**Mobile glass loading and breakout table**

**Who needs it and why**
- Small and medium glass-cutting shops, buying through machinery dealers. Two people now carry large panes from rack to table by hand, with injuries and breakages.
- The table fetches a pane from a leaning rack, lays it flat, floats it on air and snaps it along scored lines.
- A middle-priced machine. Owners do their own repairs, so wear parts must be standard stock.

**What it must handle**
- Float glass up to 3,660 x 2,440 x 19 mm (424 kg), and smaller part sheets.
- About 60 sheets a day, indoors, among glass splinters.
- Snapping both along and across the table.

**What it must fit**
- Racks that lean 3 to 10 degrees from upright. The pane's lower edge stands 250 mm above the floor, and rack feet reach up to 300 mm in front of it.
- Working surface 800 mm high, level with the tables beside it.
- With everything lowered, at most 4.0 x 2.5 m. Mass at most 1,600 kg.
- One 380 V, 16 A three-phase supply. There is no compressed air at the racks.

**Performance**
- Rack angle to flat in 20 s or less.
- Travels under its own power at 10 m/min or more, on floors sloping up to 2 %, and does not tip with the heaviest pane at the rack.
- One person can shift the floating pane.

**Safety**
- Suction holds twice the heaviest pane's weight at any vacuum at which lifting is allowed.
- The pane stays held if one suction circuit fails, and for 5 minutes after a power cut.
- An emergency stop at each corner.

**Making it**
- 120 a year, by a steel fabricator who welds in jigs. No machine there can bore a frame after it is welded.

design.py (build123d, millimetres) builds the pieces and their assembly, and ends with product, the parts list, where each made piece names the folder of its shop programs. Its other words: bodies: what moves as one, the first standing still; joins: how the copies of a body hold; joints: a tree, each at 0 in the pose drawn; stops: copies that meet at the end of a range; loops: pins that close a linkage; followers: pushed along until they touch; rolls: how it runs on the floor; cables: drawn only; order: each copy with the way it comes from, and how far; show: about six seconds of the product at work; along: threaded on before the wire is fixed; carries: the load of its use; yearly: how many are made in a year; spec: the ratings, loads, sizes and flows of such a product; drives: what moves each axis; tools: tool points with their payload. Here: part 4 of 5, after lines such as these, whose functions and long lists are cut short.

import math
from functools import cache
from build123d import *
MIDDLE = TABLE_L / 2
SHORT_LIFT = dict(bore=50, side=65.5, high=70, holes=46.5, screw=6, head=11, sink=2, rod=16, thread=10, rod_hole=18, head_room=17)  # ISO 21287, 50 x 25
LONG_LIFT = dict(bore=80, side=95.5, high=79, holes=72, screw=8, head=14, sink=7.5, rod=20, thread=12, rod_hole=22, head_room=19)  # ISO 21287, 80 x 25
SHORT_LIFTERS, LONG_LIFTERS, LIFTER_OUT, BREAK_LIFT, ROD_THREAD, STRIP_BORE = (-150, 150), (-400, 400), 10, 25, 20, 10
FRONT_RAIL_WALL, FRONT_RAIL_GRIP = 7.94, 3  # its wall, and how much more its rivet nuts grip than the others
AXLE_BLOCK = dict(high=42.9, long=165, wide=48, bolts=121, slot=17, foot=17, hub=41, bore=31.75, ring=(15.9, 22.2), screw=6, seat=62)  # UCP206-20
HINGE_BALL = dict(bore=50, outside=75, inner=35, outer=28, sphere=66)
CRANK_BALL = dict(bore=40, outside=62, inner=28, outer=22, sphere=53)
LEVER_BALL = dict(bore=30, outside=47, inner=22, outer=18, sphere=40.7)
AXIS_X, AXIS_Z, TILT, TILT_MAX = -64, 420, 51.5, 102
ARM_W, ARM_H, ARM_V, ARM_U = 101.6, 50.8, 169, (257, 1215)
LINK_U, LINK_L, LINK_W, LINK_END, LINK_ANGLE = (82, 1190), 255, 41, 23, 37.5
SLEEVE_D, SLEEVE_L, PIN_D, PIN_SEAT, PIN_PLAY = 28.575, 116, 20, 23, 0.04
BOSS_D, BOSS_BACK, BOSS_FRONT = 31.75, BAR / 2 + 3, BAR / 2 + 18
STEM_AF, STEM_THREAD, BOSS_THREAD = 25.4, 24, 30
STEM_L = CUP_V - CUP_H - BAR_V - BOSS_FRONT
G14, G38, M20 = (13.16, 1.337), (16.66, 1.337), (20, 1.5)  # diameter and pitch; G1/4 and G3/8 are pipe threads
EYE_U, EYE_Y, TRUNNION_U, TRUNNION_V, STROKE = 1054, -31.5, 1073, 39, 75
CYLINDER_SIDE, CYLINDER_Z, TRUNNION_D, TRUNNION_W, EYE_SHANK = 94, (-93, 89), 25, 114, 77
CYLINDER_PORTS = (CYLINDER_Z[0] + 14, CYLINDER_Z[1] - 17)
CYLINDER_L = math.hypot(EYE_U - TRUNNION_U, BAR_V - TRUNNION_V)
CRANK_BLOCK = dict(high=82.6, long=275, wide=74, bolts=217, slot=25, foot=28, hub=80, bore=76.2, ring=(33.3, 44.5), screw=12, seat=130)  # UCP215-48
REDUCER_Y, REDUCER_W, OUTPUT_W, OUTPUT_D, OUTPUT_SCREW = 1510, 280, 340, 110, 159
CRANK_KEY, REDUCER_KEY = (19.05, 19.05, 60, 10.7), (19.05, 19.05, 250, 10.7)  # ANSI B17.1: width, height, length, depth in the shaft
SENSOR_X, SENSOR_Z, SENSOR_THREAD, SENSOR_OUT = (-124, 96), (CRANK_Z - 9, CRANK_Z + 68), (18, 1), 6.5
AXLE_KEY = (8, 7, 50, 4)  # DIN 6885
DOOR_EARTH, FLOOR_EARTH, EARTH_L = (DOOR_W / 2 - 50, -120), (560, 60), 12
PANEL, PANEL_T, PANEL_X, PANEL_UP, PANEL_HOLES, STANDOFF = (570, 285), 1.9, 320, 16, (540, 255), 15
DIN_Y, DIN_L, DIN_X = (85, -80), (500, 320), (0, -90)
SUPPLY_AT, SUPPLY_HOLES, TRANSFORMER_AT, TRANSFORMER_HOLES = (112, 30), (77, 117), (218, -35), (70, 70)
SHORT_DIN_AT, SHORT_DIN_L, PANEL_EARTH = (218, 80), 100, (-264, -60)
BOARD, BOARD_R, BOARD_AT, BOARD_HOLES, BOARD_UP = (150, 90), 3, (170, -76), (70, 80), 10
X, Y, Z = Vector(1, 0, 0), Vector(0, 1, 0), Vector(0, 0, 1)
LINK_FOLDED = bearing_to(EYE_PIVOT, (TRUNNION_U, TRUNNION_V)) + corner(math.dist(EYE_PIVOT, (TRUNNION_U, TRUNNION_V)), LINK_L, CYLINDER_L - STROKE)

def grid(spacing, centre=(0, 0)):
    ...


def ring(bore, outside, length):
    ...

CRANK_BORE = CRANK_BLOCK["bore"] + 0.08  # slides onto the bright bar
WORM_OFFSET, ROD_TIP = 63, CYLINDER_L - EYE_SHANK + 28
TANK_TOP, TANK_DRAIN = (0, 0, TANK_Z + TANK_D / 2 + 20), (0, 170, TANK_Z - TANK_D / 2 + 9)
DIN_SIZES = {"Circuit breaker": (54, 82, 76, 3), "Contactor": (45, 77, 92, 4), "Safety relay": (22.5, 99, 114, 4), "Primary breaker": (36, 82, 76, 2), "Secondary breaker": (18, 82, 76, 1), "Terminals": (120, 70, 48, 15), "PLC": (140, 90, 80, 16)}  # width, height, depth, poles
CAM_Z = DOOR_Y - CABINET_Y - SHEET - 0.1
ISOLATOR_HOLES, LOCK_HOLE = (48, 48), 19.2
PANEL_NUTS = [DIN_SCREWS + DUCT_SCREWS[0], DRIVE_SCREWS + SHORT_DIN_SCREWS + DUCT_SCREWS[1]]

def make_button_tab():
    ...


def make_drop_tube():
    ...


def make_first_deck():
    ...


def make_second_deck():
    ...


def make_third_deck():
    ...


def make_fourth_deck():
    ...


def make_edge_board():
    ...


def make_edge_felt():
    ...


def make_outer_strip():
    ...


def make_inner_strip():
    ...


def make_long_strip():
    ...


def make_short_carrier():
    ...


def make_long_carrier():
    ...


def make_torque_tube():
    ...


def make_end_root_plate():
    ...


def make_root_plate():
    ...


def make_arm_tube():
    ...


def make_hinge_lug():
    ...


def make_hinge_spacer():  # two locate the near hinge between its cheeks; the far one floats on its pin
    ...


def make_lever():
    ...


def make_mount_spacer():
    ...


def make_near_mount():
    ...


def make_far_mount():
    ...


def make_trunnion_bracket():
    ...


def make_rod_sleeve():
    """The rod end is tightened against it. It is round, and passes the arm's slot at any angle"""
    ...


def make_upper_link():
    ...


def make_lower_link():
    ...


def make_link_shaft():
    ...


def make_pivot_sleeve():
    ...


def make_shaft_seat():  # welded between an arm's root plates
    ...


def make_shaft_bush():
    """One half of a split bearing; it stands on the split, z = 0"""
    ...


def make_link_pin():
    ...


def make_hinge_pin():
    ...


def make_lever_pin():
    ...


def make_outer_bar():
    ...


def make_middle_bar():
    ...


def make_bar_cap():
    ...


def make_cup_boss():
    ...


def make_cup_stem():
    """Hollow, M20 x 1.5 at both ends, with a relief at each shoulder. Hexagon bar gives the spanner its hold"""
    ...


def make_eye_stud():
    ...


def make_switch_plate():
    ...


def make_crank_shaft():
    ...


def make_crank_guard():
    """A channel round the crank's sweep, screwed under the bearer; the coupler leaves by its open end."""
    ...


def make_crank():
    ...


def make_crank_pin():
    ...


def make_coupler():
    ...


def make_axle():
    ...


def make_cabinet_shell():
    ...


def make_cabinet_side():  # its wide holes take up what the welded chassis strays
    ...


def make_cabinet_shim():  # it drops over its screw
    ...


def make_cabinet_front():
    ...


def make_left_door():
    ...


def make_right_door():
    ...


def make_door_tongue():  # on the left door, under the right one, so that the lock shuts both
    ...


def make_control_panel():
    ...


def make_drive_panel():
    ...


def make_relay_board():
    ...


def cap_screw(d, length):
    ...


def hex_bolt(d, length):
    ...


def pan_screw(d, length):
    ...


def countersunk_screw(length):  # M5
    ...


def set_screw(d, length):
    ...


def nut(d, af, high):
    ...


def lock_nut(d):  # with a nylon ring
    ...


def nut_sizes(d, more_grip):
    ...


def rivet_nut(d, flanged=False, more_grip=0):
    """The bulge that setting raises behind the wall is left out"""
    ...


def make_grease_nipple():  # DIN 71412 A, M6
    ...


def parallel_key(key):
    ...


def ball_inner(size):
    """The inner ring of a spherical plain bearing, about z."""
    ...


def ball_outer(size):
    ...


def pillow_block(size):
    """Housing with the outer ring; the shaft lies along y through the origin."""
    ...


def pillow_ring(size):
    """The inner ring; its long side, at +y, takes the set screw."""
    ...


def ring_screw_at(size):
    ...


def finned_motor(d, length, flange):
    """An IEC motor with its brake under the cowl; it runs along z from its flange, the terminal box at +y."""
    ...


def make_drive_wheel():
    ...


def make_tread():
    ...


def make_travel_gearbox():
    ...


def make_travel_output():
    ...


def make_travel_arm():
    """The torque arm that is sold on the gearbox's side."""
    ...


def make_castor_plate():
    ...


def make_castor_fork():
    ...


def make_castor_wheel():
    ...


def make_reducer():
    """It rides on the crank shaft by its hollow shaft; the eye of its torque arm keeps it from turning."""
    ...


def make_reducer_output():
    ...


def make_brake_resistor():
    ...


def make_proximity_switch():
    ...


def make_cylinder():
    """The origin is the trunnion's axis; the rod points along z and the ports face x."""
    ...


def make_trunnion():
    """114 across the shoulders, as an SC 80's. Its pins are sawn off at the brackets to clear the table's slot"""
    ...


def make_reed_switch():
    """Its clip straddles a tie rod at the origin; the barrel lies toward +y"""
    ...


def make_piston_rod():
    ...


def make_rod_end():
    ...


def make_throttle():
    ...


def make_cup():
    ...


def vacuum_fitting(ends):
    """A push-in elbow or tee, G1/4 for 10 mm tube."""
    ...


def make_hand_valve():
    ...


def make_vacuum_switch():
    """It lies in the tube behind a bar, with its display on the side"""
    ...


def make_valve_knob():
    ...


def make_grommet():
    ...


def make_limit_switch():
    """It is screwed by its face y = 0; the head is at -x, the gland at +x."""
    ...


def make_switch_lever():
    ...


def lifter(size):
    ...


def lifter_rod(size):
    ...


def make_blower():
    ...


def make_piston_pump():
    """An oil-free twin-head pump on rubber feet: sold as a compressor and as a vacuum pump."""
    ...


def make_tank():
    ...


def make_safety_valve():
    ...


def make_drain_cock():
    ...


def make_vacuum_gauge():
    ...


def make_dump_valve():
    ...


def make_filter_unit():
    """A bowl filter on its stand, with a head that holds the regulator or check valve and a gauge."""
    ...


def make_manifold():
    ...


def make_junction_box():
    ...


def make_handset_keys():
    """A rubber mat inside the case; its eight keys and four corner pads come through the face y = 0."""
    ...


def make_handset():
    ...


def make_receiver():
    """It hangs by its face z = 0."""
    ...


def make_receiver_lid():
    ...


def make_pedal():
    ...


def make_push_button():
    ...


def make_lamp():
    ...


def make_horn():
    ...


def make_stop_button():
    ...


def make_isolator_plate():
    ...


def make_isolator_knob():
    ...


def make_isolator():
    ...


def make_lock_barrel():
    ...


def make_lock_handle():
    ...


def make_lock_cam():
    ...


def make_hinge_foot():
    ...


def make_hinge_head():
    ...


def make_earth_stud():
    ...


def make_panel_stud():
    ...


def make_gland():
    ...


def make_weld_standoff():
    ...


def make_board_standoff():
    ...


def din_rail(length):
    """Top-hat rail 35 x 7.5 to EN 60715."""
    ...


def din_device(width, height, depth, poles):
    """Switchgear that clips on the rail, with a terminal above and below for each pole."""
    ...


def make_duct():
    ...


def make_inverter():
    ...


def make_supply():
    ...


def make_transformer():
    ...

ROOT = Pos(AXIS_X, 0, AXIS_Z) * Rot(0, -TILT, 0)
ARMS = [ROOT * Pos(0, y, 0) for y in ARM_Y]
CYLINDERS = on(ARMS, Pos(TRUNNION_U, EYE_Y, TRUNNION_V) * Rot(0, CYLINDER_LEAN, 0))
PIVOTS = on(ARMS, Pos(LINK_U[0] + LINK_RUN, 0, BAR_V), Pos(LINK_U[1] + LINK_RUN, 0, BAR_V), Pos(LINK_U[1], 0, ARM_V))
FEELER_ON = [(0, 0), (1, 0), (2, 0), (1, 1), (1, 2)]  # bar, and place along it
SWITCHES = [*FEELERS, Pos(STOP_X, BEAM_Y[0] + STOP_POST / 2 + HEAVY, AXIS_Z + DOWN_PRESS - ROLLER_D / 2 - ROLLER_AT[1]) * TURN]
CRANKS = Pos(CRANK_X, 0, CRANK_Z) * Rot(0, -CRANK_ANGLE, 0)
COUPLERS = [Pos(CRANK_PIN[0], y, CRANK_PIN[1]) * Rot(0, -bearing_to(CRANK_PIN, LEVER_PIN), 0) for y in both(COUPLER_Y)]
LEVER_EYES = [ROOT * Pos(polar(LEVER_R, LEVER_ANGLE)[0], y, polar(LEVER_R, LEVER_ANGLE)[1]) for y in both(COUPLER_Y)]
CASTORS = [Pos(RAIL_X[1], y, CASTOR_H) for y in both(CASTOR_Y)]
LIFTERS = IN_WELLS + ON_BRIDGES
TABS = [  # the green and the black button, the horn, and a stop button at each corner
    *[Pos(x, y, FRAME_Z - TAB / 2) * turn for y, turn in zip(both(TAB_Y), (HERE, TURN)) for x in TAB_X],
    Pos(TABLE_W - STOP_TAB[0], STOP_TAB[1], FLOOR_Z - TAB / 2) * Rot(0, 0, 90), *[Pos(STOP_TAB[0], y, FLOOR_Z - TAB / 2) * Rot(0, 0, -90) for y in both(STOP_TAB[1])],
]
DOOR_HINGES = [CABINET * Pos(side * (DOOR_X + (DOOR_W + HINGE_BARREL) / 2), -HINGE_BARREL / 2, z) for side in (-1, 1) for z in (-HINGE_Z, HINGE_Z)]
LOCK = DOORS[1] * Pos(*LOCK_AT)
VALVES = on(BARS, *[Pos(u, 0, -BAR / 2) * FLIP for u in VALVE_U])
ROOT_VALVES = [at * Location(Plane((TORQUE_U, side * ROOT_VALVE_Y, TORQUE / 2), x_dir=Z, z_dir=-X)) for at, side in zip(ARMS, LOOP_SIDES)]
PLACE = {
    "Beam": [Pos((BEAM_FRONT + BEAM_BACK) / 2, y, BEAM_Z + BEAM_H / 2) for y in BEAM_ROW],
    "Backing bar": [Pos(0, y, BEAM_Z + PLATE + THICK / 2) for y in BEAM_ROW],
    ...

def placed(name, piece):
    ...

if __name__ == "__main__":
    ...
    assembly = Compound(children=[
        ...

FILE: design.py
        *placed("Button tab", make_button_tab()),  # Button tab
        *placed("Drop tube", make_drop_tube()),  # Drop tube
        *placed("First deck", make_first_deck()),  # First deck
        *placed("Second deck", make_second_deck()),  # Second deck
        *placed("Third deck", make_third_deck()),  # Third deck
        *placed("Fourth deck", make_fourth_deck()),  # Fourth deck
        *placed("Edge board", make_edge_board()),  # Edge board
        *placed("Edge felt", make_edge_felt()),  # Edge felt
        *placed("Deck nut", rivet_nut(5)),  # Deck nut
        *placed("Deck screw", countersunk_screw(30)),  # Deck screw
        *placed("Section nut", rivet_nut(6)),  # Section nut
        *placed("Section screw", cap_screw(6, 20)),  # Section screw
        *placed("Lifter", lifter(SHORT_LIFT)),  # Lifter
        *placed("Lifter rod", lifter_rod(SHORT_LIFT)),  # Lifter rod
        *placed("Lifter screw", cap_screw(6, 75)),  # Lifter screw
        *placed("Long lifter", lifter(LONG_LIFT)),  # Long lifter
        *placed("Long lifter rod", lifter_rod(LONG_LIFT)),  # Long lifter rod
        *placed("Long lifter screw", cap_screw(8, 80)),  # Long lifter screw
        *placed("Short carrier", make_short_carrier()),  # Short carrier
        *placed("Long carrier", make_long_carrier()),  # Long carrier
        *placed("Rod screw", cap_screw(10, 20)),  # Rod screw
        *placed("Long rod screw", cap_screw(12, 20)),  # Long rod screw
        *placed("Outer strip", make_outer_strip()),  # Outer strip
        *placed("Inner strip", make_inner_strip()),  # Inner strip
        *placed("Long strip", make_long_strip()),  # Long strip
        *placed("Strip screw", cap_screw(5, 40)),  # Strip screw
        *placed("Strip nut", rivet_nut(5)),  # Strip nut
        *placed("Torque tube", make_torque_tube()),  # Torque tube
        *placed("End root plate", make_end_root_plate()),  # End root plate
        *placed("Root plate", make_root_plate()),  # Root plate
        *placed("Arm tube", make_arm_tube()),  # Arm tube
        *placed("Hinge lug", make_hinge_lug()),  # Hinge lug
        *placed("Hinge bearing", ball_outer(HINGE_BALL)),  # Hinge bearing
        *placed("Hinge ball", ball_inner(HINGE_BALL)),  # Hinge ball
        *placed("Hinge spacer", make_hinge_spacer()),  # Hinge spacer
        *placed("Hinge pin", make_hinge_pin()),  # Hinge pin
        *placed("Lever", make_lever()),  # Lever
        *placed("Lever pin", make_lever_pin()),  # Lever pin
        *placed("Keeper screw", cap_screw(6, 16)),  # Keeper screw
        *placed("Mount spacer", make_mount_spacer()),  # Mount spacer
        *placed("Near mount", make_near_mount()),  # Near mount
        *placed("Far mount", make_far_mount()),  # Far mount
        *placed("Trunnion bracket", make_trunnion_bracket()),  # Trunnion bracket
        *placed("Bracket bolt", hex_bolt(10, 16)),  # Bracket bolt
        *placed("Shaft seat", make_shaft_seat()),  # Shaft seat
        *placed("Grease nipple", make_grease_nipple()),  # Grease nipple
        *placed("Shaft bush", make_shaft_bush()),  # Shaft bush
        *placed("Bush screw", cap_screw(8, 65)),  # Bush screw
        *placed("Link shaft", make_link_shaft()),  # Link shaft
        *placed("Lower link", make_lower_link()),  # Lower link
        *placed("Upper link", make_upper_link()),  # Upper link
        *placed("Pivot sleeve", make_pivot_sleeve()),  # Pivot sleeve
        *placed("Pivot bush", ring(PIN_D, PIN_SEAT, 20)),  # Pivot bush
        *placed("Link pin", make_link_pin()),  # Link pin
        *placed("Pin washer", ring(13, 37, 3)),  # Pin washer
        *placed("Pin screw", cap_screw(12, 20)),  # Pin screw
        *placed("Cylinder", make_cylinder()),  # Cylinder
        *placed("Trunnion", make_trunnion()),  # Trunnion
        *placed("Piston rod", make_piston_rod()),  # Piston rod
        *placed("Rod sleeve", make_rod_sleeve()),  # Rod sleeve
        *placed("Reed switch", make_reed_switch()),  # Reed switch
        *placed("Rod end", make_rod_end()),  # Rod end
        *placed("Throttle", make_throttle()),  # Throttle
        *placed("Outer bar", make_outer_bar()),  # Outer bar
        *placed("Middle bar", make_middle_bar()),  # Middle bar
        *placed("Grommet", make_grommet()),  # Grommet
        *placed("Bar cap", make_bar_cap()),  # Bar cap
        *placed("Cup boss", make_cup_boss()),  # Cup boss
        *placed("Cup stem", make_cup_stem()),  # Cup stem
        *placed("Red cup", make_cup()),  # Red cup
        *placed("Black cup", make_cup()),  # Black cup
        *placed("Vacuum tee", vacuum_fitting((-26, 26))),  # Vacuum tee
        *placed("Vacuum elbow", vacuum_fitting((-9, 26))),  # Vacuum elbow
        *placed("Hand valve", make_hand_valve()),  # Hand valve
        *placed("Valve nut", rivet_nut(4)),  # Valve nut
        *placed("Valve screw", cap_screw(4, 40)),  # Valve screw
        *placed("Valve knob", make_valve_knob()),  # Valve knob
        *placed("Arm valve", make_hand_valve()),  # Arm valve
        *placed("Arm valve screw", cap_screw(4, 40)),  # Arm valve screw
        *placed("Arm valve knob", make_valve_knob()),  # Arm valve knob
        *placed("Vacuum switch", make_vacuum_switch()),  # Vacuum switch
        *placed("Vacuum switch nut", rivet_nut(4)),  # Vacuum switch nut
        *placed("Vacuum switch screw", cap_screw(4, 30)),  # Vacuum switch screw
        *placed("Eye stud", make_eye_stud()),  # Eye stud
        *placed("Eye washer", ring(13, 24, 2.5)),  # Eye washer
        *placed("Eye screw", cap_screw(12, 20)),  # Eye screw
        *placed("Switch plate", make_switch_plate()),  # Switch plate
        *placed("Limit switch", make_limit_switch()),  # Limit switch
        *placed("Switch lever", make_switch_lever()),  # Switch lever
        *placed("Switch screw", cap_screw(4, 30)),  # Switch screw
        *placed("Crank block", pillow_block(CRANK_BLOCK)),  # Crank block
        *placed("Crank block ring", pillow_ring(CRANK_BLOCK)),  # Crank block ring
        *placed("Crank ring screw", set_screw(12, 12)),  # Crank ring screw
        *placed("Crank block washer", ring(21, 37, 3)),  # Crank block washer
        *placed("Crank block bolt", hex_bolt(20, 55)),  # Crank block bolt
        *placed("Crank shaft", make_crank_shaft()),  # Crank shaft
        *placed("Crank key", parallel_key(CRANK_KEY)),  # Crank key
        *placed("Reducer key", parallel_key(REDUCER_KEY)),  # Reducer key
        *placed("Crank", make_crank()),  # Crank
        *placed("Crank pin", make_crank_pin()),  # Crank pin
        *placed("Crank washer", ring(13.5, 44, 4)),  # Crank washer
        *placed("Hub screw", set_screw(10, 20)),  # Hub screw
        *placed("Coupler", make_coupler()),  # Coupler
        *placed("Crank bearing", ball_outer(CRANK_BALL)),  # Crank bearing
        *placed("Crank ball", ball_inner(CRANK_BALL)),  # Crank ball
        *placed("Lever bearing", ball_outer(LEVER_BALL)),  # Lever bearing
        *placed("Lever ball", ball_inner(LEVER_BALL)),  # Lever ball
        *placed("Reducer", make_reducer()),  # Reducer
        *placed("Reducer output", make_reducer_output()),  # Reducer output
        *placed("Crank guard", make_crank_guard()),  # Crank guard
        *placed("Guard screw", cap_screw(6, 10)),  # Guard screw
        *placed("Tilt motor", finned_motor(180, 360, 200)),  # Tilt motor
        *placed("Brake resistor", make_brake_resistor()),  # Brake resistor
        *placed("Proximity switch", make_proximity_switch()),  # Proximity switch
        *placed("Axle", make_axle()),  # Axle
        *placed("Axle key", parallel_key(AXLE_KEY)),  # Axle key
        *placed("Drive wheel", make_drive_wheel()),  # Drive wheel
        *placed("Tread", make_tread()),  # Tread
        *placed("Axle block", pillow_block(AXLE_BLOCK)),  # Axle block
        *placed("Axle block ring", pillow_ring(AXLE_BLOCK)),  # Axle block ring
        *placed("Axle ring screw", set_screw(6, 6)),  # Axle ring screw
        *placed("Axle block washer", ring(13, 30, 6)),  # Axle block washer
        *placed("Axle block bolt", hex_bolt(12, 45)),  # Axle block bolt
        *placed("Travel gearbox", make_travel_gearbox()),  # Travel gearbox
        *placed("Travel output", make_travel_output()),  # Travel output
        *placed("Travel motor", finned_motor(145, 275, 105)),  # Travel motor

        *placed("Travel arm", make_travel_arm()),  # Travel arm
        *placed("Gearbox bolt", hex_bolt(10, 30)),  # Gearbox bolt
        *placed("Gearbox nut", lock_nut(10)),  # Gearbox nut
        *placed("Castor plate", make_castor_plate()),  # Castor plate
        *placed("Castor fork", make_castor_fork()),  # Castor fork
        *placed("Castor wheel", make_castor_wheel()),  # Castor wheel
        *placed("Castor bolt", hex_bolt(10, 16)),  # Castor bolt
        *placed("Blower", make_blower()),  # Blower
        *placed("Compressor", make_piston_pump()),  # Compressor
        *placed("Vacuum pump", make_piston_pump()),  # Vacuum pump
        *placed("Filter regulator", make_filter_unit()),  # Filter regulator
        *placed("Vacuum filter", make_filter_unit()),  # Vacuum filter
        *placed("Tank", make_tank()),  # Tank
        *placed("Safety valve", make_safety_valve()),  # Safety valve
        *placed("Vacuum gauge", make_vacuum_gauge()),  # Vacuum gauge
        *placed("Drain cock", make_drain_cock()),  # Drain cock
        *placed("Dump valve", make_dump_valve()),  # Dump valve
        *placed("Unit screw", cap_screw(8, 25)),  # Unit screw
        *placed("Unit nut", lock_nut(8)),  # Unit nut
        *placed("Manifold", make_manifold()),  # Manifold
        *placed("Junction box", make_junction_box()),  # Junction box
        *placed("Manifold screw", cap_screw(6, 16)),  # Manifold screw
        *placed("Cabinet shell", make_cabinet_shell()),  # Cabinet shell
        *placed("Cabinet side", make_cabinet_side()),  # Cabinet side
        *placed("Cabinet front", make_cabinet_front()),  # Cabinet front
        *placed("Front rail nut", rivet_nut(6, flanged=True, more_grip=FRONT_RAIL_GRIP)),  # Front rail nut
        *placed("Cabinet nut", rivet_nut(6, flanged=True)),  # Cabinet nut
        *placed("Cabinet shim", make_cabinet_shim()),  # Cabinet shim
        *placed("Cabinet washer", ring(6.4, 17, 3)),  # Cabinet washer
        *placed("Cabinet screw", cap_screw(6, 25)),  # Cabinet screw
        *placed("Left door", make_left_door()),  # Left door
        *placed("Right door", make_right_door()),  # Right door
        *placed("Hinge foot", make_hinge_foot()),  # Hinge foot
        *placed("Hinge head", make_hinge_head()),  # Hinge head
        *placed("Door tongue", make_door_tongue()),  # Door tongue
        *placed("Earth stud", make_earth_stud()),  # Earth stud
        *placed("Panel stud", make_panel_stud()),  # Panel stud
        *placed("Toothed washer", ring(6.4, 11, 0.7)),  # Toothed washer
        *placed("Earth nut", nut(6, 10, 5.2)),  # Earth nut
        *placed("Isolator plate", make_isolator_plate()),  # Isolator plate
        *placed("Isolator knob", make_isolator_knob()),  # Isolator knob
        *placed("Isolator", make_isolator()),  # Isolator
        *placed("Isolator screw", pan_screw(4, 16)),  # Isolator screw
        *placed("Lamp", make_lamp()),  # Lamp
        *placed("Green button", make_push_button()),  # Green button
        *placed("Black button", make_push_button()),  # Black button
        *placed("Horn", make_horn()),  # Horn
        *placed("Stop button", make_stop_button()),  # Stop button
        *placed("Panel nut", nut(22, 26, 5)),  # Panel nut
        *placed("Lock barrel", make_lock_barrel()),  # Lock barrel
        *placed("Lock handle", make_lock_handle()),  # Lock handle
        *placed("Lock nut", nut(19, 24, 4)),  # Lock nut
        *placed("Lock cam", make_lock_cam()),  # Lock cam
        *placed("Cam screw", pan_screw(4, 10)),  # Cam screw
        *placed("Gland", make_gland()),  # Gland
        *placed("Gland nut", nut(20, 26, 5)),  # Gland nut
        *placed("Weld standoff", make_weld_standoff()),  # Weld standoff
        *placed("Panel screw", cap_screw(6, 12)),  # Panel screw
        *placed("Control panel", make_control_panel()),  # Control panel
        *placed("Drive panel", make_drive_panel()),  # Drive panel
        *placed("Panel rivet nut", rivet_nut(4)),  # Panel rivet nut
        *placed("Upper DIN rail", din_rail(DIN_L[0])),  # Upper DIN rail
        *placed("Lower DIN rail", din_rail(DIN_L[1])),  # Lower DIN rail
        *placed("Short DIN rail", din_rail(SHORT_DIN_L)),  # Short DIN rail
        *placed("Duct", make_duct()),  # Duct
        *placed("Rail screw", pan_screw(4, 12)),  # Rail screw
        *placed("Circuit breaker", din_device(*DIN_SIZES["Circuit breaker"])),  # Circuit breaker
        *placed("Primary breaker", din_device(*DIN_SIZES["Primary breaker"])),  # Primary breaker
        *placed("Secondary breaker", din_device(*DIN_SIZES["Secondary breaker"])),  # Secondary breaker
        *placed("Contactor", din_device(*DIN_SIZES["Contactor"])),  # Contactor
        *placed("Safety relay", din_device(*DIN_SIZES["Safety relay"])),  # Safety relay
        *placed("Terminals", din_device(*DIN_SIZES["Terminals"])),  # Terminals
        *placed("PLC", din_device(*DIN_SIZES["PLC"])),  # PLC
        *placed("Board standoff", make_board_standoff()),  # Board standoff
        *placed("Standoff nut", nut(3, 5.5, 2.4)),  # Standoff nut
        *placed("Relay board", make_relay_board()),  # Relay board
        *placed("Board screw", pan_screw(3, 6)),  # Board screw
        *placed("Tilt inverter", make_inverter()),  # Tilt inverter
        *placed("Travel inverter", make_inverter()),  # Travel inverter
        *placed("Transformer", make_transformer()),  # Transformer
        *placed("Drive screw", pan_screw(4, 16)),  # Drive screw
        *placed("Power supply", make_supply()),  # Power supply
        *placed("Supply screw", pan_screw(3, 6)),  # Supply screw
        *placed("Receiver", make_receiver()),  # Receiver
        *placed("Receiver lid", make_receiver_lid()),  # Receiver lid
        *placed("Receiver nut", rivet_nut(5)),  # Receiver nut
        *placed("Receiver screw", cap_screw(5, 16)),  # Receiver screw
        *placed("Pedal", make_pedal()),  # Pedal
        *placed("Pedal screw", cap_screw(5, 10)),  # Pedal screw
        *placed("Handset", make_handset()),  # Handset
        *placed("Handset keys", make_handset_keys()),  # Handset keys
    ])


# The product

BLACK, ORANGE, BLUE, ZINC = "#26272a paint", "#e8961e paint", "#2f5fa8 paint", "zinc steel"
S235, S355, C45, DC01, ALLOY = "mild steel S235", "structural steel S355", "steel C45", "steel DC01", "alloy steel 42CrMo4"


def made(material, finish, *names, **more):
    return {name: {"folder": name.lower().replace(" ", "_"), "material": material, "finish": finish, **more} for name in names}


def unit(name, material, finish, grams, *threads, **more):
    return {"bought": name, "material": material, "finish": finish, "grams": grams, **({"threads": list(threads)} if threads else {}), **more}


def thread(male, d, pitch, start, way, length):
    return {"male": male, "d": d, "pitch": pitch, "from": list(Vector(start)), "to": list(Vector(start) + way * length)}


def stud(d, pitch, length):
    return thread(True, d, pitch, (0, 0, 0), -Z, length)


def tapped(d, pitch, length):
    return thread(False, d, pitch, (0, 0, 0), Z, length)


def riveted(d, head="thin countersunk", more_grip=0):
    hole, length, plain = nut_sizes(d, more_grip)
    return unit(f"knurled blind rivet nut M{d} x {length}, {head} head, hole {hole}", "steel", ZINC, round(0.0027 * hole * hole * length, 1), thread(False, d, {4: 0.7, 5: 0.8, 6: 1}[d], (0, 0, -plain), -Z, length - plain))


TILT_DRIVE = "shaft-mounted helical-bevel reducer, four stages, 762 to 1, 8000 N m, hollow shaft 76.2, with torque arm and brake motor 90L 1.5 kW 380 V 1420 rpm, brake 15 N m"
TRAVEL_DRIVE = "worm gearbox NMRV063, 80 to 1, hollow shaft 25, with torque arm and brake motor 71 0.37 kW 380 V 1370 rpm"
REACH_CYLINDER = "tie-rod air cylinder SC 80 x 75 with centre trunnion and magnetic piston, 3016 N at 6 bar"
LIFTER, LONG_LIFTER = "compact air cylinder 50 x 25, single-acting, 1120 N at 6 bar", "compact air cylinder 80 x 25, single-acting, 2900 N at 6 bar"
WHEEL, CASTOR = "polyurethane drive wheel 250 x 60, keyed bore 31.75, 1000 kg", "heavy swivel castor 200 x 50 polyurethane, plate 140 x 110, 600 kg"
UCP206, UCP215 = "pillow block UCP206-20, shaft 31.75", "pillow block UCP215-48, shaft 76.2"
HAND_VALVE, RECEIVER_SET = "push-in shut-off valve for 10 mm tube", "radio receiver 24 V, six relays and a two-channel stop relay that also opens when the link is lost"
SWITCH, HINGE, LOCK_SET = "high-precision limit switch with adjustable roller lever, 5 deg pre-travel, 1 NO 1 NC", "weld-on bullet hinge 10 x 44", "cabinet lock with lever handle, 19 mm"
BUSH = "steel strip with sintered bronze and PTFE lining"
STANDARD = {  # screws on the arms, the drives and the wheels are set with medium thread locker, the cups' stems with thread sealant
    "ISO4762 M4x30": ["Switch screw", "Vacuum switch screw"], "ISO4762 M4x40": ["Valve screw", "Arm valve screw"], "ISO4762 M5x10": ["Pedal screw"], "ISO4762 M5x16": ["Receiver screw"], "ISO4762 M5x40": ["Strip screw"],
    "ISO4762 M6x10": ["Guard screw", "Tray screw", "Clip screw"], "ISO4762 M6x12": ["Panel screw"], "ISO4762 M6x16": ["Keeper screw", "Manifold screw"], "ISO4762 M6x20": ["Section screw"], "ISO4762 M6x25": ["Cabinet screw"], "ISO4762 M6x75": ["Lifter screw"],
    "ISO4762 M8x25": ["Unit screw"], "ISO4762 M8x65": ["Bush screw"], "ISO4762 M8x80": ["Long lifter screw"], "ISO4762 M10x20": ["Rod screw"], "ISO4762 M12x20": ["Long rod screw"],
    "ISO4017 M10x16": ["Castor bolt"], "ISO4017 M10x30": ["Gearbox bolt"], "ISO4017 M12x45": ["Axle block bolt"], "ISO4017 M20x55": ["Crank block bolt"],
    "ISO7045 M3x6": ["Board screw", "Supply screw"], "ISO7045 M4x10": ["Cam screw"], "ISO7045 M4x12": ["Rail screw"], "ISO7045 M4x16": ["Drive screw", "Isolator screw"],
    "ISO4026 M6x6": ["Axle ring screw"], "ISO4026 M10x20": ["Hub screw"], "ISO4026 M12x12": ["Crank ring screw"], "STUD M6x15": ["Panel stud"],
    "ISO4032 M3": ["Standoff nut"], "ISO4032 M6": ["Earth nut"], "ISO7040 M8": ["Unit nut"], "ISO7040 M10": ["Gearbox nut"],
    "ISO7089 M12": ["Eye washer"], "ISO7089 M20": ["Crank block washer"],
}
PIECES = {
    **made(S235, BLACK, "Backing bar", "Beam cap", "Front rail", "Rear rail", "Rail cap", "Front tube", "Front strap", "Travel lug", "Reducer bearer", "Reaction lug", "Tie", "Unit deck", "Castor pad", "Crank bearer", "Bearing pad", "Bearing stop", "Crank stop", "Sensor tab"),
    **made(S235, BLACK, "Cabinet post", "Post", "Post cap", "Stay", "Stay cap", "Stop post", "Stop cap", "Pedal shelf", "Air stub", "Button tab", "Drop tube", "Lifter bridge", "Short carrier", "Long carrier"),
    **made(S235, BLACK, "Near side tube", "Far side tube", "Outer end tube", "Inner end tube", "Slot tube", "Outer rib", "Inner rib", "Outer trough", "Inner trough", "Lifter well", "Outer bar", "Middle bar", "Bar cap", "Eye stud", "Switch plate", "Trunnion bracket"),
    **made(S235, BLACK, "Crank guard", "Hinge spacer"),
    **made(S355, BLACK, "Beam", "Cheek", "Crank", "Coupler"),
    **made(DC01, BLACK, "Outer floor", "Inner floor", "Cabinet shell", "Cabinet side", "Cabinet front", "Cable tray", "Tray lid"),
    **made(DC01, ORANGE, "Left door", "Right door", "Door tongue"),
    **made(S235, ORANGE, "End root plate", "Root plate", "Arm tube", "Mount spacer", "Near mount", "Far mount", "Shaft seat", "Upper link", "Pivot sleeve"),
    **made(S355, ORANGE, "Torque tube", "Hinge lug", "Lever", "Link shaft", "Lower link"),
    **made(C45, "blackened steel", "Hinge pin", "Lever pin", "Crank pin", "Axle"),
    **made(ALLOY, "bright steel", "Crank shaft"),  # bar that is sold quenched, tempered and ground
    **made(C45, ZINC, "Link pin"),
    **made(S235, ZINC, "Rod sleeve", "Cabinet shim"),
    **made(S235, BLACK, "Cup boss", threads=[thread(False, 20, 1.5, (0, 0, BOSS_BACK + BOSS_FRONT), -Z, BOSS_THREAD - 3), tapped(*G14, 11)]),
    **made("free-cutting steel 11SMnPb30", "blackened steel", "Cup stem", threads=[stud(20, 1.5, STEM_THREAD), thread(True, 20, 1.5, (0, 0, STEM_L), Z, STEM_THREAD)]),
    **made("phosphor bronze", "bronze", "Shaft bush"),
    **made("galvanised steel DX51D", ZINC, "Control panel", "Drive panel"),
    **made("plywood", "#1c1d1f paint", "First deck", "Second deck", "Third deck", "Fourth deck", "Edge board"),
    **made("felt", "#45474b felt", "Outer felt", "Inner felt", "Edge felt"),
    **made("beech", "beech", "Outer strip", "Inner strip", "Long strip"),
    **made("FR4", "green", "Relay board"),
    **{name: {"bought": size} for size, names in STANDARD.items() for name in names},
    "Bracket bolt": {"bought": "ISO4017 M10x16", "finish": "blackened steel"},
    "Pin screw": {"bought": "ISO4762 M12x20", "finish": "blackened steel"},
    "Eye screw": {"bought": "ISO4762 M12x20", "finish": ZINC},
    "Deck screw": {"bought": "ISO10642 M5x30", "finish": "blackened steel"},
    **{name: riveted(d) for d, names in ((4, ("Valve nut", "Vacuum switch nut", "Panel rivet nut")), (5, ("Deck nut", "Strip nut", "Receiver nut")), (6, ("Section nut",))) for name in names},
    "Front rail nut": riveted(6, "long grip, flat", FRONT_RAIL_GRIP),
    "Cabinet nut": riveted(6, "flat"),
    "Grease nipple": unit("grease nipple DIN71412 A M6", "steel", ZINC, 3, stud(6, 1, 5.5)),
    "Axle block washer": unit("heavy washer DIN7349 M12, 30 x 6", "steel", ZINC, 27),
    "Pin washer": unit("large washer ISO7093 M12, 37 x 3", "steel", ZINC, 22),
    "Pivot bush": unit("wrapped composite bush 20 x 23 x 20", BUSH, "tin-plated steel", 15),
    "Crank washer": unit("extra large washer ISO7094 M12, 44 x 4", "steel", ZINC, 43),
    "Cabinet washer": unit("heavy washer DIN7349 M6, 17 x 3", "steel", ZINC, 4.6),
    "Toothed washer": unit("serrated lock washer DIN6798 A M6", "steel", ZINC, 0.4),
    **{
        f"{place} {ring}": unit(f"spherical plain bearing GE{size['bore']} UK-2RS, {size['bore']} x {size['outside']} x {size['inner']}, lined and sealed", "bearing steel 100Cr6", "bright steel", grams)
        for place, size, grams in (("Hinge", HINGE_BALL, 270), ("Crank", CRANK_BALL, 155), ("Lever", LEVER_BALL, 75)) for ring in ("bearing", "ball")
    },
    "Crank key": unit("square key ANSI B17.1 3/4 x 60 mm, round ends", C45, "bright steel", 159),
    "Reducer key": unit("square key ANSI B17.1 3/4 x 250 mm, round ends", C45, "bright steel", 700),
    "Hose clip": unit("P-clip 25 mm, rubber-lined steel, M6", "steel", ZINC, 18),
    "Cable tie": unit("cable tie 4.8 mm, trimmed", "pa6", "white plastic", 0.7),
    "Grommet": unit("rubber grommet for a 10 mm hole in a 3 mm wall", "rubber", "black rubber", 0.5),
    "Axle key": unit("parallel key DIN6885 A 8 x 7 x 50", C45, "bright steel", 21),
    "Buffer": unit("rubber buffer 36 x 30 with stud M8", "rubber", "black rubber", 50, stud(8, 1.25, 9)),
    "Crank block": unit(UCP215, "cast iron", "#4c5a50 paint", 6000),
    "Crank block ring": unit(UCP215, "bearing steel 100Cr6", "bright steel", 1200, thread(False, 12, 1.75, ring_screw_at(CRANK_BLOCK), -X, 11.5)),
    "Axle block": unit(UCP206, "cast iron", "#4c5a50 paint", 1150),
    "Axle block ring": unit(UCP206, "bearing steel 100Cr6", "bright steel", 140, thread(False, 6, 1, ring_screw_at(AXLE_BLOCK), -X, 5.7)),
    "Reducer": unit(TILT_DRIVE, "cast iron", BLUE, 120000),
    "Reducer output": unit(TILT_DRIVE, C45, "steel", 20000, thread(False, 10, 1.5, (-CRANK_BORE / 2, OUTPUT_SCREW, 0), -X, 17)),
    "Tilt motor": unit(TILT_DRIVE, "aluminium", BLUE, 21000),
    "Brake resistor": unit("braking resistor 400 ohm 200 W in an aluminium case, with thermal switch", "aluminium", "aluminium", 700),
    "Proximity switch": unit("inductive proximity switch M18, 8 mm, 24 V", "brass", "nickel", 90, stud(18, 1, SENSOR_OUT)),
    "Drive wheel": unit(WHEEL, "cast iron", "#2b3033 paint", 7500),
    "Tread": unit(WHEEL, "polyurethane", "#a3222a plastic", 440),
    "Travel gearbox": unit(TRAVEL_DRIVE, "aluminium", BLUE, 5200),
    "Travel arm": unit(TRAVEL_DRIVE, "steel", ZINC, 450),
    "Travel output": unit(TRAVEL_DRIVE, "steel", "steel", 1000),
    "Travel motor": unit(TRAVEL_DRIVE, "aluminium", "dark grey paint", 9500),
    "Castor plate": unit(CASTOR, "steel", ZINC, 1000),
    "Castor fork": unit(CASTOR, "steel", ZINC, 1700),
    "Castor wheel": unit(CASTOR, "polyurethane on cast iron", "#a3222a plastic", 3600),
    "Cylinder": unit(REACH_CYLINDER, "aluminium", "anodised aluminium", 2300, *[thread(False, *G38, (CYLINDER_SIDE / 2, 0, z), -X, 10) for z in CYLINDER_PORTS]),
    "Trunnion": unit(REACH_CYLINDER, "cast iron", BLACK, 1100),
    "Piston rod": unit(REACH_CYLINDER, C45, "chrome", 1000, thread(True, 20, 1.5, (0, 0, ROD_TIP), -Z, 40)),
    "Rod end": unit("female rod end SI20, M20 x 1.5, bore 20", "steel", ZINC, 330, thread(False, 20, 1.5, (0, 0, -EYE_SHANK), Z, 33)),
    "Throttle": unit("one-way flow control G3/8 for 8 mm tube", "brass", "nickel", 45, stud(*G38, 8)),
    "Red cup": unit("glass suction cup 200 mm, red rubber on an aluminium disc, M20 x 1.5, with strainer", "rubber on aluminium", "#e8322e rubber", 950, tapped(20, 1.5, STEM_THREAD + 2)),
    "Black cup": unit("glass suction cup 200 mm, black rubber on an aluminium disc, M20 x 1.5, with strainer", "rubber on aluminium", "black rubber", 950, tapped(20, 1.5, STEM_THREAD + 2)),
    "Vacuum tee": unit("push-in tee G1/4 for 10 mm tube", "pbt", "black plastic", 35, stud(*G14, 8)),
    "Vacuum elbow": unit("push-in elbow G1/4 for 10 mm tube", "pbt", "black plastic", 28, stud(*G14, 8)),
    "Hand valve": unit(HAND_VALVE, "pbt", "black plastic", 40),
    "Valve knob": unit(HAND_VALVE, "pom", "blue plastic", 3),
    "Arm valve": unit(HAND_VALVE, "pbt", "black plastic", 40),
    "Arm valve knob": unit(HAND_VALVE, "pom", "blue plastic", 3),
    "Vacuum switch": unit("in-line vacuum switch with display, 24 V, set to -74 kPa, for 10 mm tube", "pbt", "black plastic", 45),
    "Reed switch": unit("reed switch 24 V in a spring clip for a 10 mm tie rod", "pa6", "black plastic", 12),
    "Limit switch": unit(SWITCH, "zinc", "#4d5a48 paint", 110),
    "Switch lever": unit(SWITCH, "steel", ZINC, 30),
    "Lifter": unit(LIFTER, "aluminium", "aluminium", 590),
    "Lifter rod": unit(LIFTER, "stainless steel", "stainless steel", 130, thread(False, 10, 1.5, (0, 0, SHORT_LIFT["high"] + LIFTER_OUT), -Z, ROD_THREAD)),
    "Long lifter": unit(LONG_LIFTER, "aluminium", "aluminium", 1250),
    "Long lifter rod": unit(LONG_LIFTER, "stainless steel", "stainless steel", 330, thread(False, 12, 1.75, (0, 0, LONG_LIFT["high"] + LIFTER_OUT), -Z, ROD_THREAD)),
    "Blower": unit("centrifugal blower 380 V 1.5 kW, 3 kPa, with inlet damper", "cast iron", BLUE, 32000),
    "Compressor": unit("oil-free compressor 380 V 0.75 kW, 8 bar, with rubber feet and a pressure switch in its motor's supply", "aluminium", "grey paint", 13000),
    "Vacuum pump": unit("oil-free vacuum pump 380 V 0.55 kW, -85 kPa, with rubber feet", "aluminium", "grey paint", 10000),
    "Tank": unit("air receiver 7 l, -1 to 11 bar, on feet", "steel", BLUE, 7500, thread(False, *G14, TANK_TOP, -Z, 12), thread(False, *G14, TANK_DRAIN, -Y, 12)),
    "Safety valve": unit("safety relief valve G1/4, set to 8.8 bar", "brass", "brass", 60, stud(*G14, 9)),
    "Drain cock": unit("drain cock G1/4", "brass", "brass", 35, stud(*G14, 9)),
    "Vacuum gauge": unit("vacuum gauge 40 mm, back entry G1/4", "brass", "black plastic", 70, stud(*G14, 9)),
    "Dump valve": unit("soft-start and dump valve G3/8, 24 V 3 W, venting when off, with silencer and pressure switch set to 5 bar", "aluminium", "grey paint", 900),
    "Filter regulator": unit("filter regulator G3/8 with gauge and stand, set to 6 bar", "aluminium", "grey paint", 1000),
    "Vacuum filter": unit("vacuum filter G3/8 with check valve, dust element, water trap, gauge and stand", "aluminium", "grey paint", 1000),
    "Manifold": unit("manifold of seven solenoid valves, eight coils of 24 V 3 W: one 5/3 closed-centre, three 3/2 for air, and three 3/2 for vacuum with a check valve each", "aluminium", "grey paint", 3200),
    "Junction box": unit("junction box IP65 with glands and terminals, 24 V", "pc", "dark grey plastic", 450),
    "Hinge foot": unit(HINGE, S235, BLACK, 15),
    "Hinge head": unit(HINGE, S235, ORANGE, 9),
    "Earth stud": unit("weld-on earth stud M6 with a 24 mm foot", S235, "copper", 9, thread(True, 6, 1, (0, 0, 2), Z, EARTH_L - 2)),
    "Isolator plate": unit("isolator handle 64 x 64, red on yellow, lockable", "pa6", "yellow plastic", 25),
    "Isolator knob": unit("isolator handle 64 x 64, red on yellow, lockable", "pa6", "#a3222a plastic", 25),
    "Isolator": unit("isolator switch 3 poles 380 V 32 A, door mounting", "pa6", "black plastic", 180, *[thread(False, 4, 0.7, (x, y, 0), -Z, 10) for x, y in grid(ISOLATOR_HOLES)]),
    "Lamp": unit("signal lamp 22 mm, LED, 24 V", "pc", "#ff5a1e plastic", 17, stud(22, 1.5, 16)),
    "Green button": unit("push button 22 mm, green, 1 NO, 24 V", "pa6", "#1faa82 plastic", 35, stud(22, 1.5, 16)),
    "Black button": unit("push button 22 mm, black, 1 NO, 24 V", "pa6", "dark grey plastic", 35, stud(22, 1.5, 16)),
    "Horn": unit("flashing buzzer 22 mm, 24 V, 90 dB", "pc", "red plastic", 25, stud(22, 1.5, 16)),
    "Stop button": unit("emergency stop button 22 mm, 40 mm head, 2 NC", "pa6", "red plastic", 55, stud(22, 1.5, 16)),
    "Panel nut": unit("panel nut M22 x 1.5", "pa6", "black plastic", 3, tapped(22, 1.5, 5)),
    "Lock barrel": unit(LOCK_SET, "zinc", "chrome", 70, stud(19, 1, 16)),
    "Lock handle": unit(LOCK_SET, "zinc", "chrome", 110, thread(False, 4, 0.7, (0, 0, CAM_Z), Z, 10)),
    "Lock nut": unit("panel nut M19 x 1", "steel", ZINC, 7, tapped(19, 1, 4)),
    "Lock cam": unit("lock cam 47 mm", "steel", ZINC, 21),
    "Gland": unit("cable gland M20 x 1.5, cable 6 to 12 mm", "pa6", "black plastic", 12, stud(20, 1.5, 9)),
    "Gland nut": unit("gland locknut M20 x 1.5", "pa6", "black plastic", 2, tapped(20, 1.5, 5)),
    "Weld standoff": unit("weld standoff M6 x 15 with a 28 mm foot", S235, BLACK, 22, tapped(6, 1, STANDOFF)),
    "Board standoff": unit("hexagon standoff M3 x 10, male and female", "brass", "brass", 2, stud(3, 0.5, 6), thread(False, 3, 0.5, (0, 0, BOARD_UP), -Z, 6)),
    "Upper DIN rail": unit("top-hat rail 35 x 7.5 x 500", "steel", ZINC, 180),
    "Lower DIN rail": unit("top-hat rail 35 x 7.5 x 320", "steel", ZINC, 115),
    "Short DIN rail": unit("top-hat rail 35 x 7.5 x 100", "steel", ZINC, 36),
    "Duct": unit("slotted wiring duct 40 x 50 x 500", "pvc", "grey plastic", 130),
    "Circuit breaker": unit("electronic motor circuit breaker 3 poles 380 V, set from 1 to 12 A, for the rail", "pa6", "white plastic", 340),
    "Primary breaker": unit("miniature circuit breaker 2 poles 380 V, D 1 A, for the rail", "pa6", "white plastic", 230),
    "Secondary breaker": unit("miniature circuit breaker 1 pole 230 V, C 1 A, for the rail", "pa6", "white plastic", 115),
    "Contactor": unit("contactor 3 poles 380 V 18 A, coil 24 V, for the rail", "pa6", "light grey plastic", 400),
    "Safety relay": unit("safety relay 24 V, two channels, monitored reset, three safe contacts of 6 A and one for signalling, for the rail", "pa6", "yellow plastic", 190),
    "Terminals": unit("row of 15 rail terminals 4 mm2, with earth terminals", "pa6", "grey plastic", 200),
    "PLC": unit("PLC 24 V, 24 inputs, 16 transistor outputs, for the rail", "pc", "dark grey plastic", 550),
    "Tilt inverter": unit("frequency inverter 380 V 1.5 kW 4.1 A, with braking chopper", "pc", "dark grey plastic", 1300),
    "Travel inverter": unit("frequency inverter 380 V 0.75 kW 2.3 A", "pc", "dark grey plastic", 1200),
    "Transformer": unit("control transformer 380 V to 230 V, 200 VA", "steel", "grey paint", 2900),
    "Power supply": unit("enclosed power supply 230 V to 24 V 150 W 6.5 A", "aluminium", "aluminium", 480, *[thread(False, 3, 0.5, (x, y, 0), Z, 5) for x, y in grid(SUPPLY_HOLES)]),
    "Receiver": unit(RECEIVER_SET, "pa6", "black plastic", 450),
    "Receiver lid": unit(RECEIVER_SET, "pa6", "#e0683a plastic", 110),
    "Handset": unit("radio handset, eight keys with stop, 2 AA cells", "pa6", "#e0683a plastic", 250),
    "Handset keys": unit("radio handset, eight keys with stop, 2 AA cells", "rubber", "dark grey rubber", 20),
    "Pedal": unit("foot switch, momentary, 10 A", "abs", "#b9b4a8 plastic", 220),
}


def ids(name, *picks):
    """The names of a piece's copies: all of them, or those picked, counted from 0."""
    return [f"{name}-{k + 1}" for k in picks or range(len(PLACE[name]))]


def every(*names):
    return [copy for name in names for copy in ids(name)]


def part_of(copies, k, n):
    return copies[k * len(copies) // n:(k + 1) * len(copies) // n]


def share(k, n, *names):
    """The k-th of n equal shares of these pieces' copies."""
    return [copy for name in names for copy in part_of(ids(name), k, n)]


def each(many, few, how="weld"):
    """Joins that deal the many copies out among the few."""
    return [[copy, few[k * len(few) // len(many)], how] for k, copy in enumerate(many)]


def to_all(these, those, how="weld"):
    return [[a, b, how] for a in these for b in those]


def point(frame, *at):
    return list((frame * Pos(*at)).position)


def way_of(frame, *way):
    return Vector(point(frame, *way)) - frame.position


def put(copies, way=None, travel=100):
    return {"put": copies, **({"from": list(way), "travel": travel} if way else {})}


def led_in(copies, *moves):
    return {"put": copies, "path": [list(move) for move in moves]}


def from_both(copies, way, travel=100):
    """Copies that come in by turns from the side -way and from the side way."""
    return [put(copies[::2], -way, travel), put(copies[1::2], way, travel)]


def built_aside(name, steps, way, travel):
    return [{"group": name, "steps": steps}, put(["@" + name], way, travel)]


def hinge(name, base, body, at, axis=-Y, span=None, **more):
    return {"name": name, "type": "hinge", "on": base, "moves": body, "at": list(at), "axis": list(axis), **({"range": span} if span else {}), **more}


def slide(name, base, body, at, axis, span):
    return {"name": name, "type": "slide", "on": base, "moves": body, "at": list(at), "axis": list(axis), "range": span}


U, V, ROD = way_of(ROOT, 1, 0, 0), way_of(ROOT, 0, 0, 1), way_of(CYLINDERS[0], 0, 0, 1)
SIDES, THREE = ("near", "far"), ("near", "middle", "far")
RAILS, ALL_POSTS = every("Front rail", "Rear rail"), every("Cabinet post", "Post")
DECKS = every("First deck", "Second deck", "Third deck", "Fourth deck")
BAR_FEELERS = [(0,), (1, 3, 4), (2,)]
BAR_CUPS = [ids("Red cup", 0, 1) + ids("Black cup", 0, 1), ids("Black cup", 2, 3, 4, 5), ids("Red cup", 2, 3) + ids("Black cup", 6, 7)]
ROOT_PLATES = ids("End root plate", 0) + ids("Root plate") + ids("End root plate", 1)
BREAKER_CARRIERS = every("Short carrier", "Long carrier")
BREAKER_STRIPS = ids("Outer strip", 0) + ids("Inner strip") + ids("Outer strip", 1) + ids("Long strip")
CUP_BARS = ["Outer bar-1", "Middle bar-1", "Outer bar-2"]
CONTROL_NUTS, DRIVE_NUTS = ids("Panel rivet nut")[:len(PANEL_NUTS[0])], ids("Panel rivet nut")[len(PANEL_NUTS[0]):]
PANEL_PARTS = every("Green button", "Black button", "Horn", "Stop button")


def pivot(name, arm, *which):
    """A piece's copies at an arm's pivots: 0 and 1 on the bar, 2 at the arm's tip."""
    count = len(PLACE[name]) // len(PIVOTS)
    return ids(name, *[(3 * arm + p) * count + k for p in which for k in range(count)])


def pin_set(arm, *which):
    return [copy for name in ("Link pin", "Pin washer", "Pin screw") for copy in pivot(name, arm, *which)]


def switch_set(k):
    return [*ids("Switch plate", k), *ids("Limit switch", k), *ids("Switch lever", k), *share(k, len(SWITCHES), "Switch screw")]


def of_section(k, name):
    """Section k's copies of a piece that comes in an outer and an inner size."""
    return share(k // 2, 2, ("Outer ", "Inner ")[k in (1, 2)] + name)


def plenum_walls(k):
    walls = share(k, 4, "Near side tube", "Far side tube")
    if k in (1, 2):
        walls[k - 1] = ids("Slot tube")[k - 1]
    return walls


def edge_walls(k):
    """The two tubes beside the long slot of inner section k."""
    return [share(k, 4, "Near side tube", "Far side tube")[k - 1], ids("Slot tube")[k - 1]]


def of_breaker(k, name):
    """Breaker k's copies of a piece that is larger under the two long breakers."""
    return share(k, 4, name) if k < 4 else share(k - 4, 2, "Long " + name.lower())


def strip_screws(k):
    return part_of(ids("Strip screw")[:8], k, 4) if k < 4 else part_of(ids("Strip screw")[8:], k - 4, 2)


def strip_nuts(k):
    return [] if k < 4 else share(k - 4, 2, "Strip nut")


# What moves as one

BODIES = {
    "frame": every("Beam"),
    "arms": every("Torque tube", "End root plate", "Root plate", "Arm tube", "Hinge lug", "Hinge bearing", "Lever", "Lever ball", "Mount spacer", "Near mount", "Far mount", "Trunnion bracket", "Bracket bolt")
    + every("Shaft seat", "Shaft bush", "Bush screw", "Grease nipple", "Arm valve", "Arm valve screw") + ids("Lever pin", 0, 1) + ids("Keeper screw", 2, 3) + [copy for k in range(3) for copy in pivot("Pivot sleeve", k, 2) + pivot("Pivot bush", k, 2)],
    "crank": every("Crank shaft", "Crank", "Crank key", "Reducer key", "Reducer output", "Crank pin", "Crank ball", "Crank washer", "Crank block ring", "Crank ring screw", "Hub screw") + ids("Pin screw", 11, 12),
    "lower links": every("Link shaft", "Lower link") + [copy for k in range(3) for copy in pin_set(k, 0)],
    "left door": every("Left door", "Door tongue", "Isolator plate", "Isolator", "Isolator screw", "Lamp") + ids("Panel nut", len(TABS)) + ids("Hinge head", 0, 1) + ids("Earth stud", 2) + ids("Earth nut", 2),
    "isolator knob": ids("Isolator knob"),
    "right door": every("Right door", "Lock barrel", "Lock nut") + ids("Hinge head", 2, 3) + ids("Earth stud", 3) + ids("Earth nut", 3),
    "lock": every("Lock handle", "Lock cam", "Cam screw"),
}
for k, side in enumerate(SIDES):
    BODIES[f"{side} coupler"] = share(k, 2, "Coupler", "Crank bearing", "Lever bearing")
    BODIES[f"{side} wheel"] = share(k, 2, "Axle", "Axle key", "Drive wheel", "Tread", "Axle block ring", "Axle ring screw", "Travel output") + ids("Pin washer", 9 + k) + ids("Pin screw", 9 + k)
    BODIES[f"{side} castor fork"] = ids("Castor fork", k)
    BODIES[f"{side} castor wheel"] = ids("Castor wheel", k)
for k, side in enumerate(THREE):
    BODIES[f"{side} bar"] = (
        [CUP_BARS[k]] + share(k, 3, "Bar cap", "Cup boss", "Cup stem", "Vacuum tee", "Vacuum elbow", "Hand valve", "Valve nut", "Valve screw", "Vacuum switch", "Vacuum switch nut", "Vacuum switch screw", "Eye stud", "Eye washer", "Eye screw")
        + BAR_CUPS[k] + pivot("Pivot sleeve", k, 0, 1) + pivot("Pivot bush", k, 0, 1) + [copy for n in BAR_FEELERS[k] for copy in switch_set(n) + ids("Grommet", 2 * n, 2 * n + 1) if "lever" not in copy]
    )
    BODIES[f"{side} upper valve knob"], BODIES[f"{side} lower valve knob"] = ids("Valve knob", 2 * k), ids("Valve knob", 2 * k + 1)
    BODIES[f"{side} arm valve knob"] = ids("Arm valve knob", k)
    BODIES[f"{side} upper links"] = share(k, 3, "Upper link") + pin_set(k, 1, 2)
    BODIES[f"{side} cylinder"] = share(k, 3, "Cylinder", "Trunnion", "Throttle") + ids("Reed switch") * (k == 1)
    BODIES[f"{side} rod"] = share(k, 3, "Piston rod", "Rod sleeve", "Rod end")
for k, lever in enumerate(ids("Switch lever")):
    BODIES[f"switch lever {k + 1}"] = [lever]
for k, carrier in enumerate(BREAKER_CARRIERS):
    BODIES[f"breaker {k + 1}"] = [carrier, BREAKER_STRIPS[k], *of_breaker(k, "Lifter rod"), *of_breaker(k, "Rod screw"), *strip_screws(k), *strip_nuts(k)]

# Seams are MIG welded in jigs before painting; earth studs and standoffs are projection welded, and masked. Rivet nuts, bushes and bearings go in after painting
JOINS = [
    *to_all(ids("Beam") + every("Tie", "Crank bearer"), RAILS),
    *to_all(ids("Beam cap", 0, 1), ids("Beam", 0, 1)), *to_all(ids("Beam cap", 2, 3), ids("Beam", 2, 3)),
    *each(ids("Backing bar"), ids("Beam")), *each(ids("Rail cap"), RAILS), *each(ids("Cheek"), ids("Beam")),
    *each(ids("Front strap"), ids("Cheek", 1, 2)), *each(every("Front strap", "Travel lug"), ids("Front tube")),
    *to_all(ids("Reducer bearer"), ids("Beam", 1, 2) + ids("Reaction lug")), *to_all(ids("Unit deck"), ids("Tie")),
    *each(ids("Castor pad") + ids("Air stub")[4:], RAILS[1:]), *each(ids("Pedal shelf"), RAILS[:1]),
    *each(ids("Crank stop"), ids("Crank bearer")), [*ids("Cable tray"), "weld"], *each(ids("Tray lid", 0, 1, 1, 2), ids("Cable tray")),
    *each(ids("Bearing pad"), ids("Crank bearer")), *each(ids("Bearing stop"), ids("Bearing pad")), *each(ids("Sensor tab"), ids("Crank bearer", 0)),
    *each(ALL_POSTS[::2] + ALL_POSTS[1::2], RAILS), *each(ids("Post cap"), ALL_POSTS), *each(ids("Stay"), ids("Cabinet post")), *each(ids("Stay cap"), ids("Stay")),
    *each(ids("Stop post"), ids("Beam", 0, 3)), *each(ids("Stop cap"), ids("Stop post")), *each(ids("Switch plate", 5), ids("Stop post", 0)),
    *each(ids("Button tab", 0, 1) + ids("Drop tube"), ids("Near side tube", 0)), *each(ids("Button tab", 2, 3), ids("Far side tube", 3)), *each(ids("Button tab", 4, 5, 6), ids("Outer floor")),
    *each(ROOT_PLATES + every("Hinge lug", "Lever"), ids("Torque tube")), *each(ROOT_PLATES, ids("Arm tube")), *each(ROOT_PLATES, ids("Shaft seat")),
    *each(ids("Mount spacer"), ids("Arm tube")), *each(ids("Near mount"), ids("Mount spacer")), *each(ids("Far mount"), ids("Arm tube")),
    *each(ids("Hinge bearing"), ids("Hinge lug"), "press"), *each(ids("Pivot bush"), ids("Pivot sleeve"), "press"),
    *each(ids("Lower link"), ids("Link shaft")), *each(ids("Pivot sleeve", 2, 5, 8), ids("Arm tube")), *each(ids("Pivot sleeve", 0, 1, 3, 4, 6, 7), CUP_BARS),
    *each(ids("Bar cap"), CUP_BARS), *each(ids("Cup boss"), CUP_BARS), *each(ids("Eye stud"), CUP_BARS), *each(ids("Switch plate")[:5], [CUP_BARS[k] for k, _ in FEELER_ON]),
    *each(ids("Crank bearing"), ids("Coupler"), "press"), *each(ids("Lever bearing"), ids("Coupler"), "press"), *each(ids("Crank pin"), ids("Crank"), "press"),
    *each(ids("Reed switch"), ids("Cylinder", 1), "clamp"), *each(ids("Panel stud"), every("Control panel", "Drive panel"), "press"),
    *each(ids("Valve nut"), CUP_BARS, "crimp"), *each(ids("Vacuum switch nut"), CUP_BARS, "crimp"), *each(ids("Strip nut"), ids("Long carrier"), "crimp"), *each(ids("Receiver nut"), ids("Stay", 0), "crimp"),
    *each(ids("Front rail nut") + ids("Cabinet nut", 1, 2), RAILS, "crimp"), *each(ids("Cabinet nut", 0, 3), ids("Cabinet post"), "crimp"),
    *each(CONTROL_NUTS, ids("Control panel"), "crimp"), *each(DRIVE_NUTS, ids("Drive panel"), "crimp"),
    *each(ids("Earth stud", 0, 1, 4), ids("Cabinet shell")), *each(ids("Earth stud", 2, 3), every("Left door", "Right door")), *each(ids("Earth stud", 5), RAILS[1:]), *each(ids("Door tongue"), ids("Left door")),
    *to_all(every("Cabinet shell", "Cabinet front"), ids("Cabinet side")), *each(every("Cabinet front", "Weld standoff"), ids("Cabinet shell")),
    *each(ids("Hinge foot"), ids("Cabinet front")), *each(ids("Hinge head"), every("Left door", "Right door")),
    *each(every("Circuit breaker", "Contactor", "Safety relay"), ids("Upper DIN rail"), "snap"), *each(every("Terminals", "PLC"), ids("Lower DIN rail"), "snap"),
    *each(every("Primary breaker", "Secondary breaker"), ids("Short DIN rail"), "snap"),
    *each(ids("Handset"), ids("Outer felt", 0), "rests"),
]
for k in range(4):
    JOINS += to_all(share(k, 4, "Near side tube", "Far side tube"), of_section(k, "end tube"))
    JOINS += to_all(of_section(k, "rib") + of_section(k, "trough"), plenum_walls(k))
    JOINS += to_all(of_section(k, "floor"), plenum_walls(k) + of_section(k, "end tube") + ids("Air stub", k))
    JOINS += to_all(share(k, 4, "Lifter well"), of_section(k, "trough") + of_section(k, "floor"))
    JOINS += each(share(k, 4, "Section nut"), share(k, 4, "Near side tube", "Far side tube"), "crimp") + each(share(k, 4, "Deck nut"), of_section(k, "end tube"), "crimp")
    JOINS += to_all([DECKS[k]], plenum_walls(k) + of_section(k, "end tube") + of_section(k, "trough") + of_section(k, "felt"), "glue")  # polyurethane sealant shuts the plenum
for k in (1, 2):
    JOINS += to_all(ids("Slot tube", k - 1), of_section(k, "end tube")) + to_all(share(k - 1, 2, "Lifter bridge"), edge_walls(k))
    JOINS += to_all(ids("Edge board", k - 1), edge_walls(k)[:1] + ids("Edge felt", k - 1), "glue")

# Axes

FOLD = LINK_FOLDED - LINK_ANGLE
JOINTS = [
    hinge("tilt", "frame", "arms", ROOT.position + Y * MIDDLE, span=[-TILT, TILT_MAX - TILT]),
    hinge("crank", "frame", "crank", CRANKS.position + Y * MIDDLE),
    hinge("reach", "arms", "lower links", point(ARMS[1], LINK_U[0], 0, ARM_V), span=[FOLD, 0]),
    hinge("left door", "frame", "left door", DOOR_HINGES[0].position, -Z, [0, 100], after={"lock": 90, "right door": 100}, lifts_off=True, holds_by=["Door tongue-1", "Right door-1"]),
    hinge("isolator", "left door", "isolator knob", PLACE["Isolator knob"][0].position, -Y, [0, 90], holds_by=["Isolator knob-1", "Isolator plate-1"]),
    hinge("right door", "frame", "right door", DOOR_HINGES[2].position, Z, [0, 100], after={"lock": 90}, lifts_off=True, holds_by=["Lock cam-1", "Cabinet front-1"]),
    hinge("lock", "right door", "lock", LOCK.position, -Y, [0, 90], holds_by=["Lock handle-1", "Lock barrel-1"]),
]
LOOPS = []
for k, side in enumerate(SIDES):
    JOINTS += [
        hinge(f"{side} coupler", "crank", f"{side} coupler", COUPLERS[k].position),
        hinge(f"{side} wheel", "frame", f"{side} wheel", PLACE["Tread"][k].position, Y),
        hinge(f"{side} castor swivel", "frame", f"{side} castor fork", CASTORS[k].position, Z),
        hinge(f"{side} castor wheel", f"{side} castor fork", f"{side} castor wheel", PLACE["Castor wheel"][k].position, Y),
    ]
    LOOPS += [{"between": [f"{side} coupler", "arms"], "at": point(LEVER_EYES[k]), "axis": list(Y)}]
for k, side in enumerate(THREE):
    JOINTS += [
        hinge(f"{side} bar", "lower links", f"{side} bar", PIVOTS[3 * k].position),
        *[hinge(f"{side} {place} hand valve", f"{side} bar", f"{side} {place} valve knob", VALVES[n].position, V, [0, 90], holds_by=ids("Valve knob", n) + ids("Hand valve", n)) for n, place in ((2 * k, "upper"), (2 * k + 1, "lower"))],
        hinge(f"{side} arm valve", "arms", f"{side} arm valve knob", ROOT_VALVES[k].position, way_of(ROOT_VALVES[k], 0, 0, 1), [0, 90], holds_by=ids("Arm valve knob", k) + ids("Arm valve", k)),
        hinge(f"{side} upper links", "arms", f"{side} upper links", PIVOTS[3 * k + 2].position),
        hinge(f"{side} trunnion", "arms", f"{side} cylinder", CYLINDERS[k].position),
        slide(f"{side} stroke", f"{side} cylinder", f"{side} rod", CYLINDERS[k].position, ROD, [-STROKE, 0]),
    ]
    LOOPS += [
        {"between": [f"{side} upper links", f"{side} bar"], "at": point(PIVOTS[3 * k + 1]), "axis": list(Y)},
        {"between": [f"{side} rod", f"{side} bar"], "at": point(CYLINDERS[k], 0, 0, CYLINDER_L), "axis": list(Y)},
    ]
JOINTS += [slide(f"breaker {k + 1}", "frame", f"breaker {k + 1}", at.position, Z, [0, BREAK_LIFT]) for k, at in enumerate(LIFTERS[::2])]
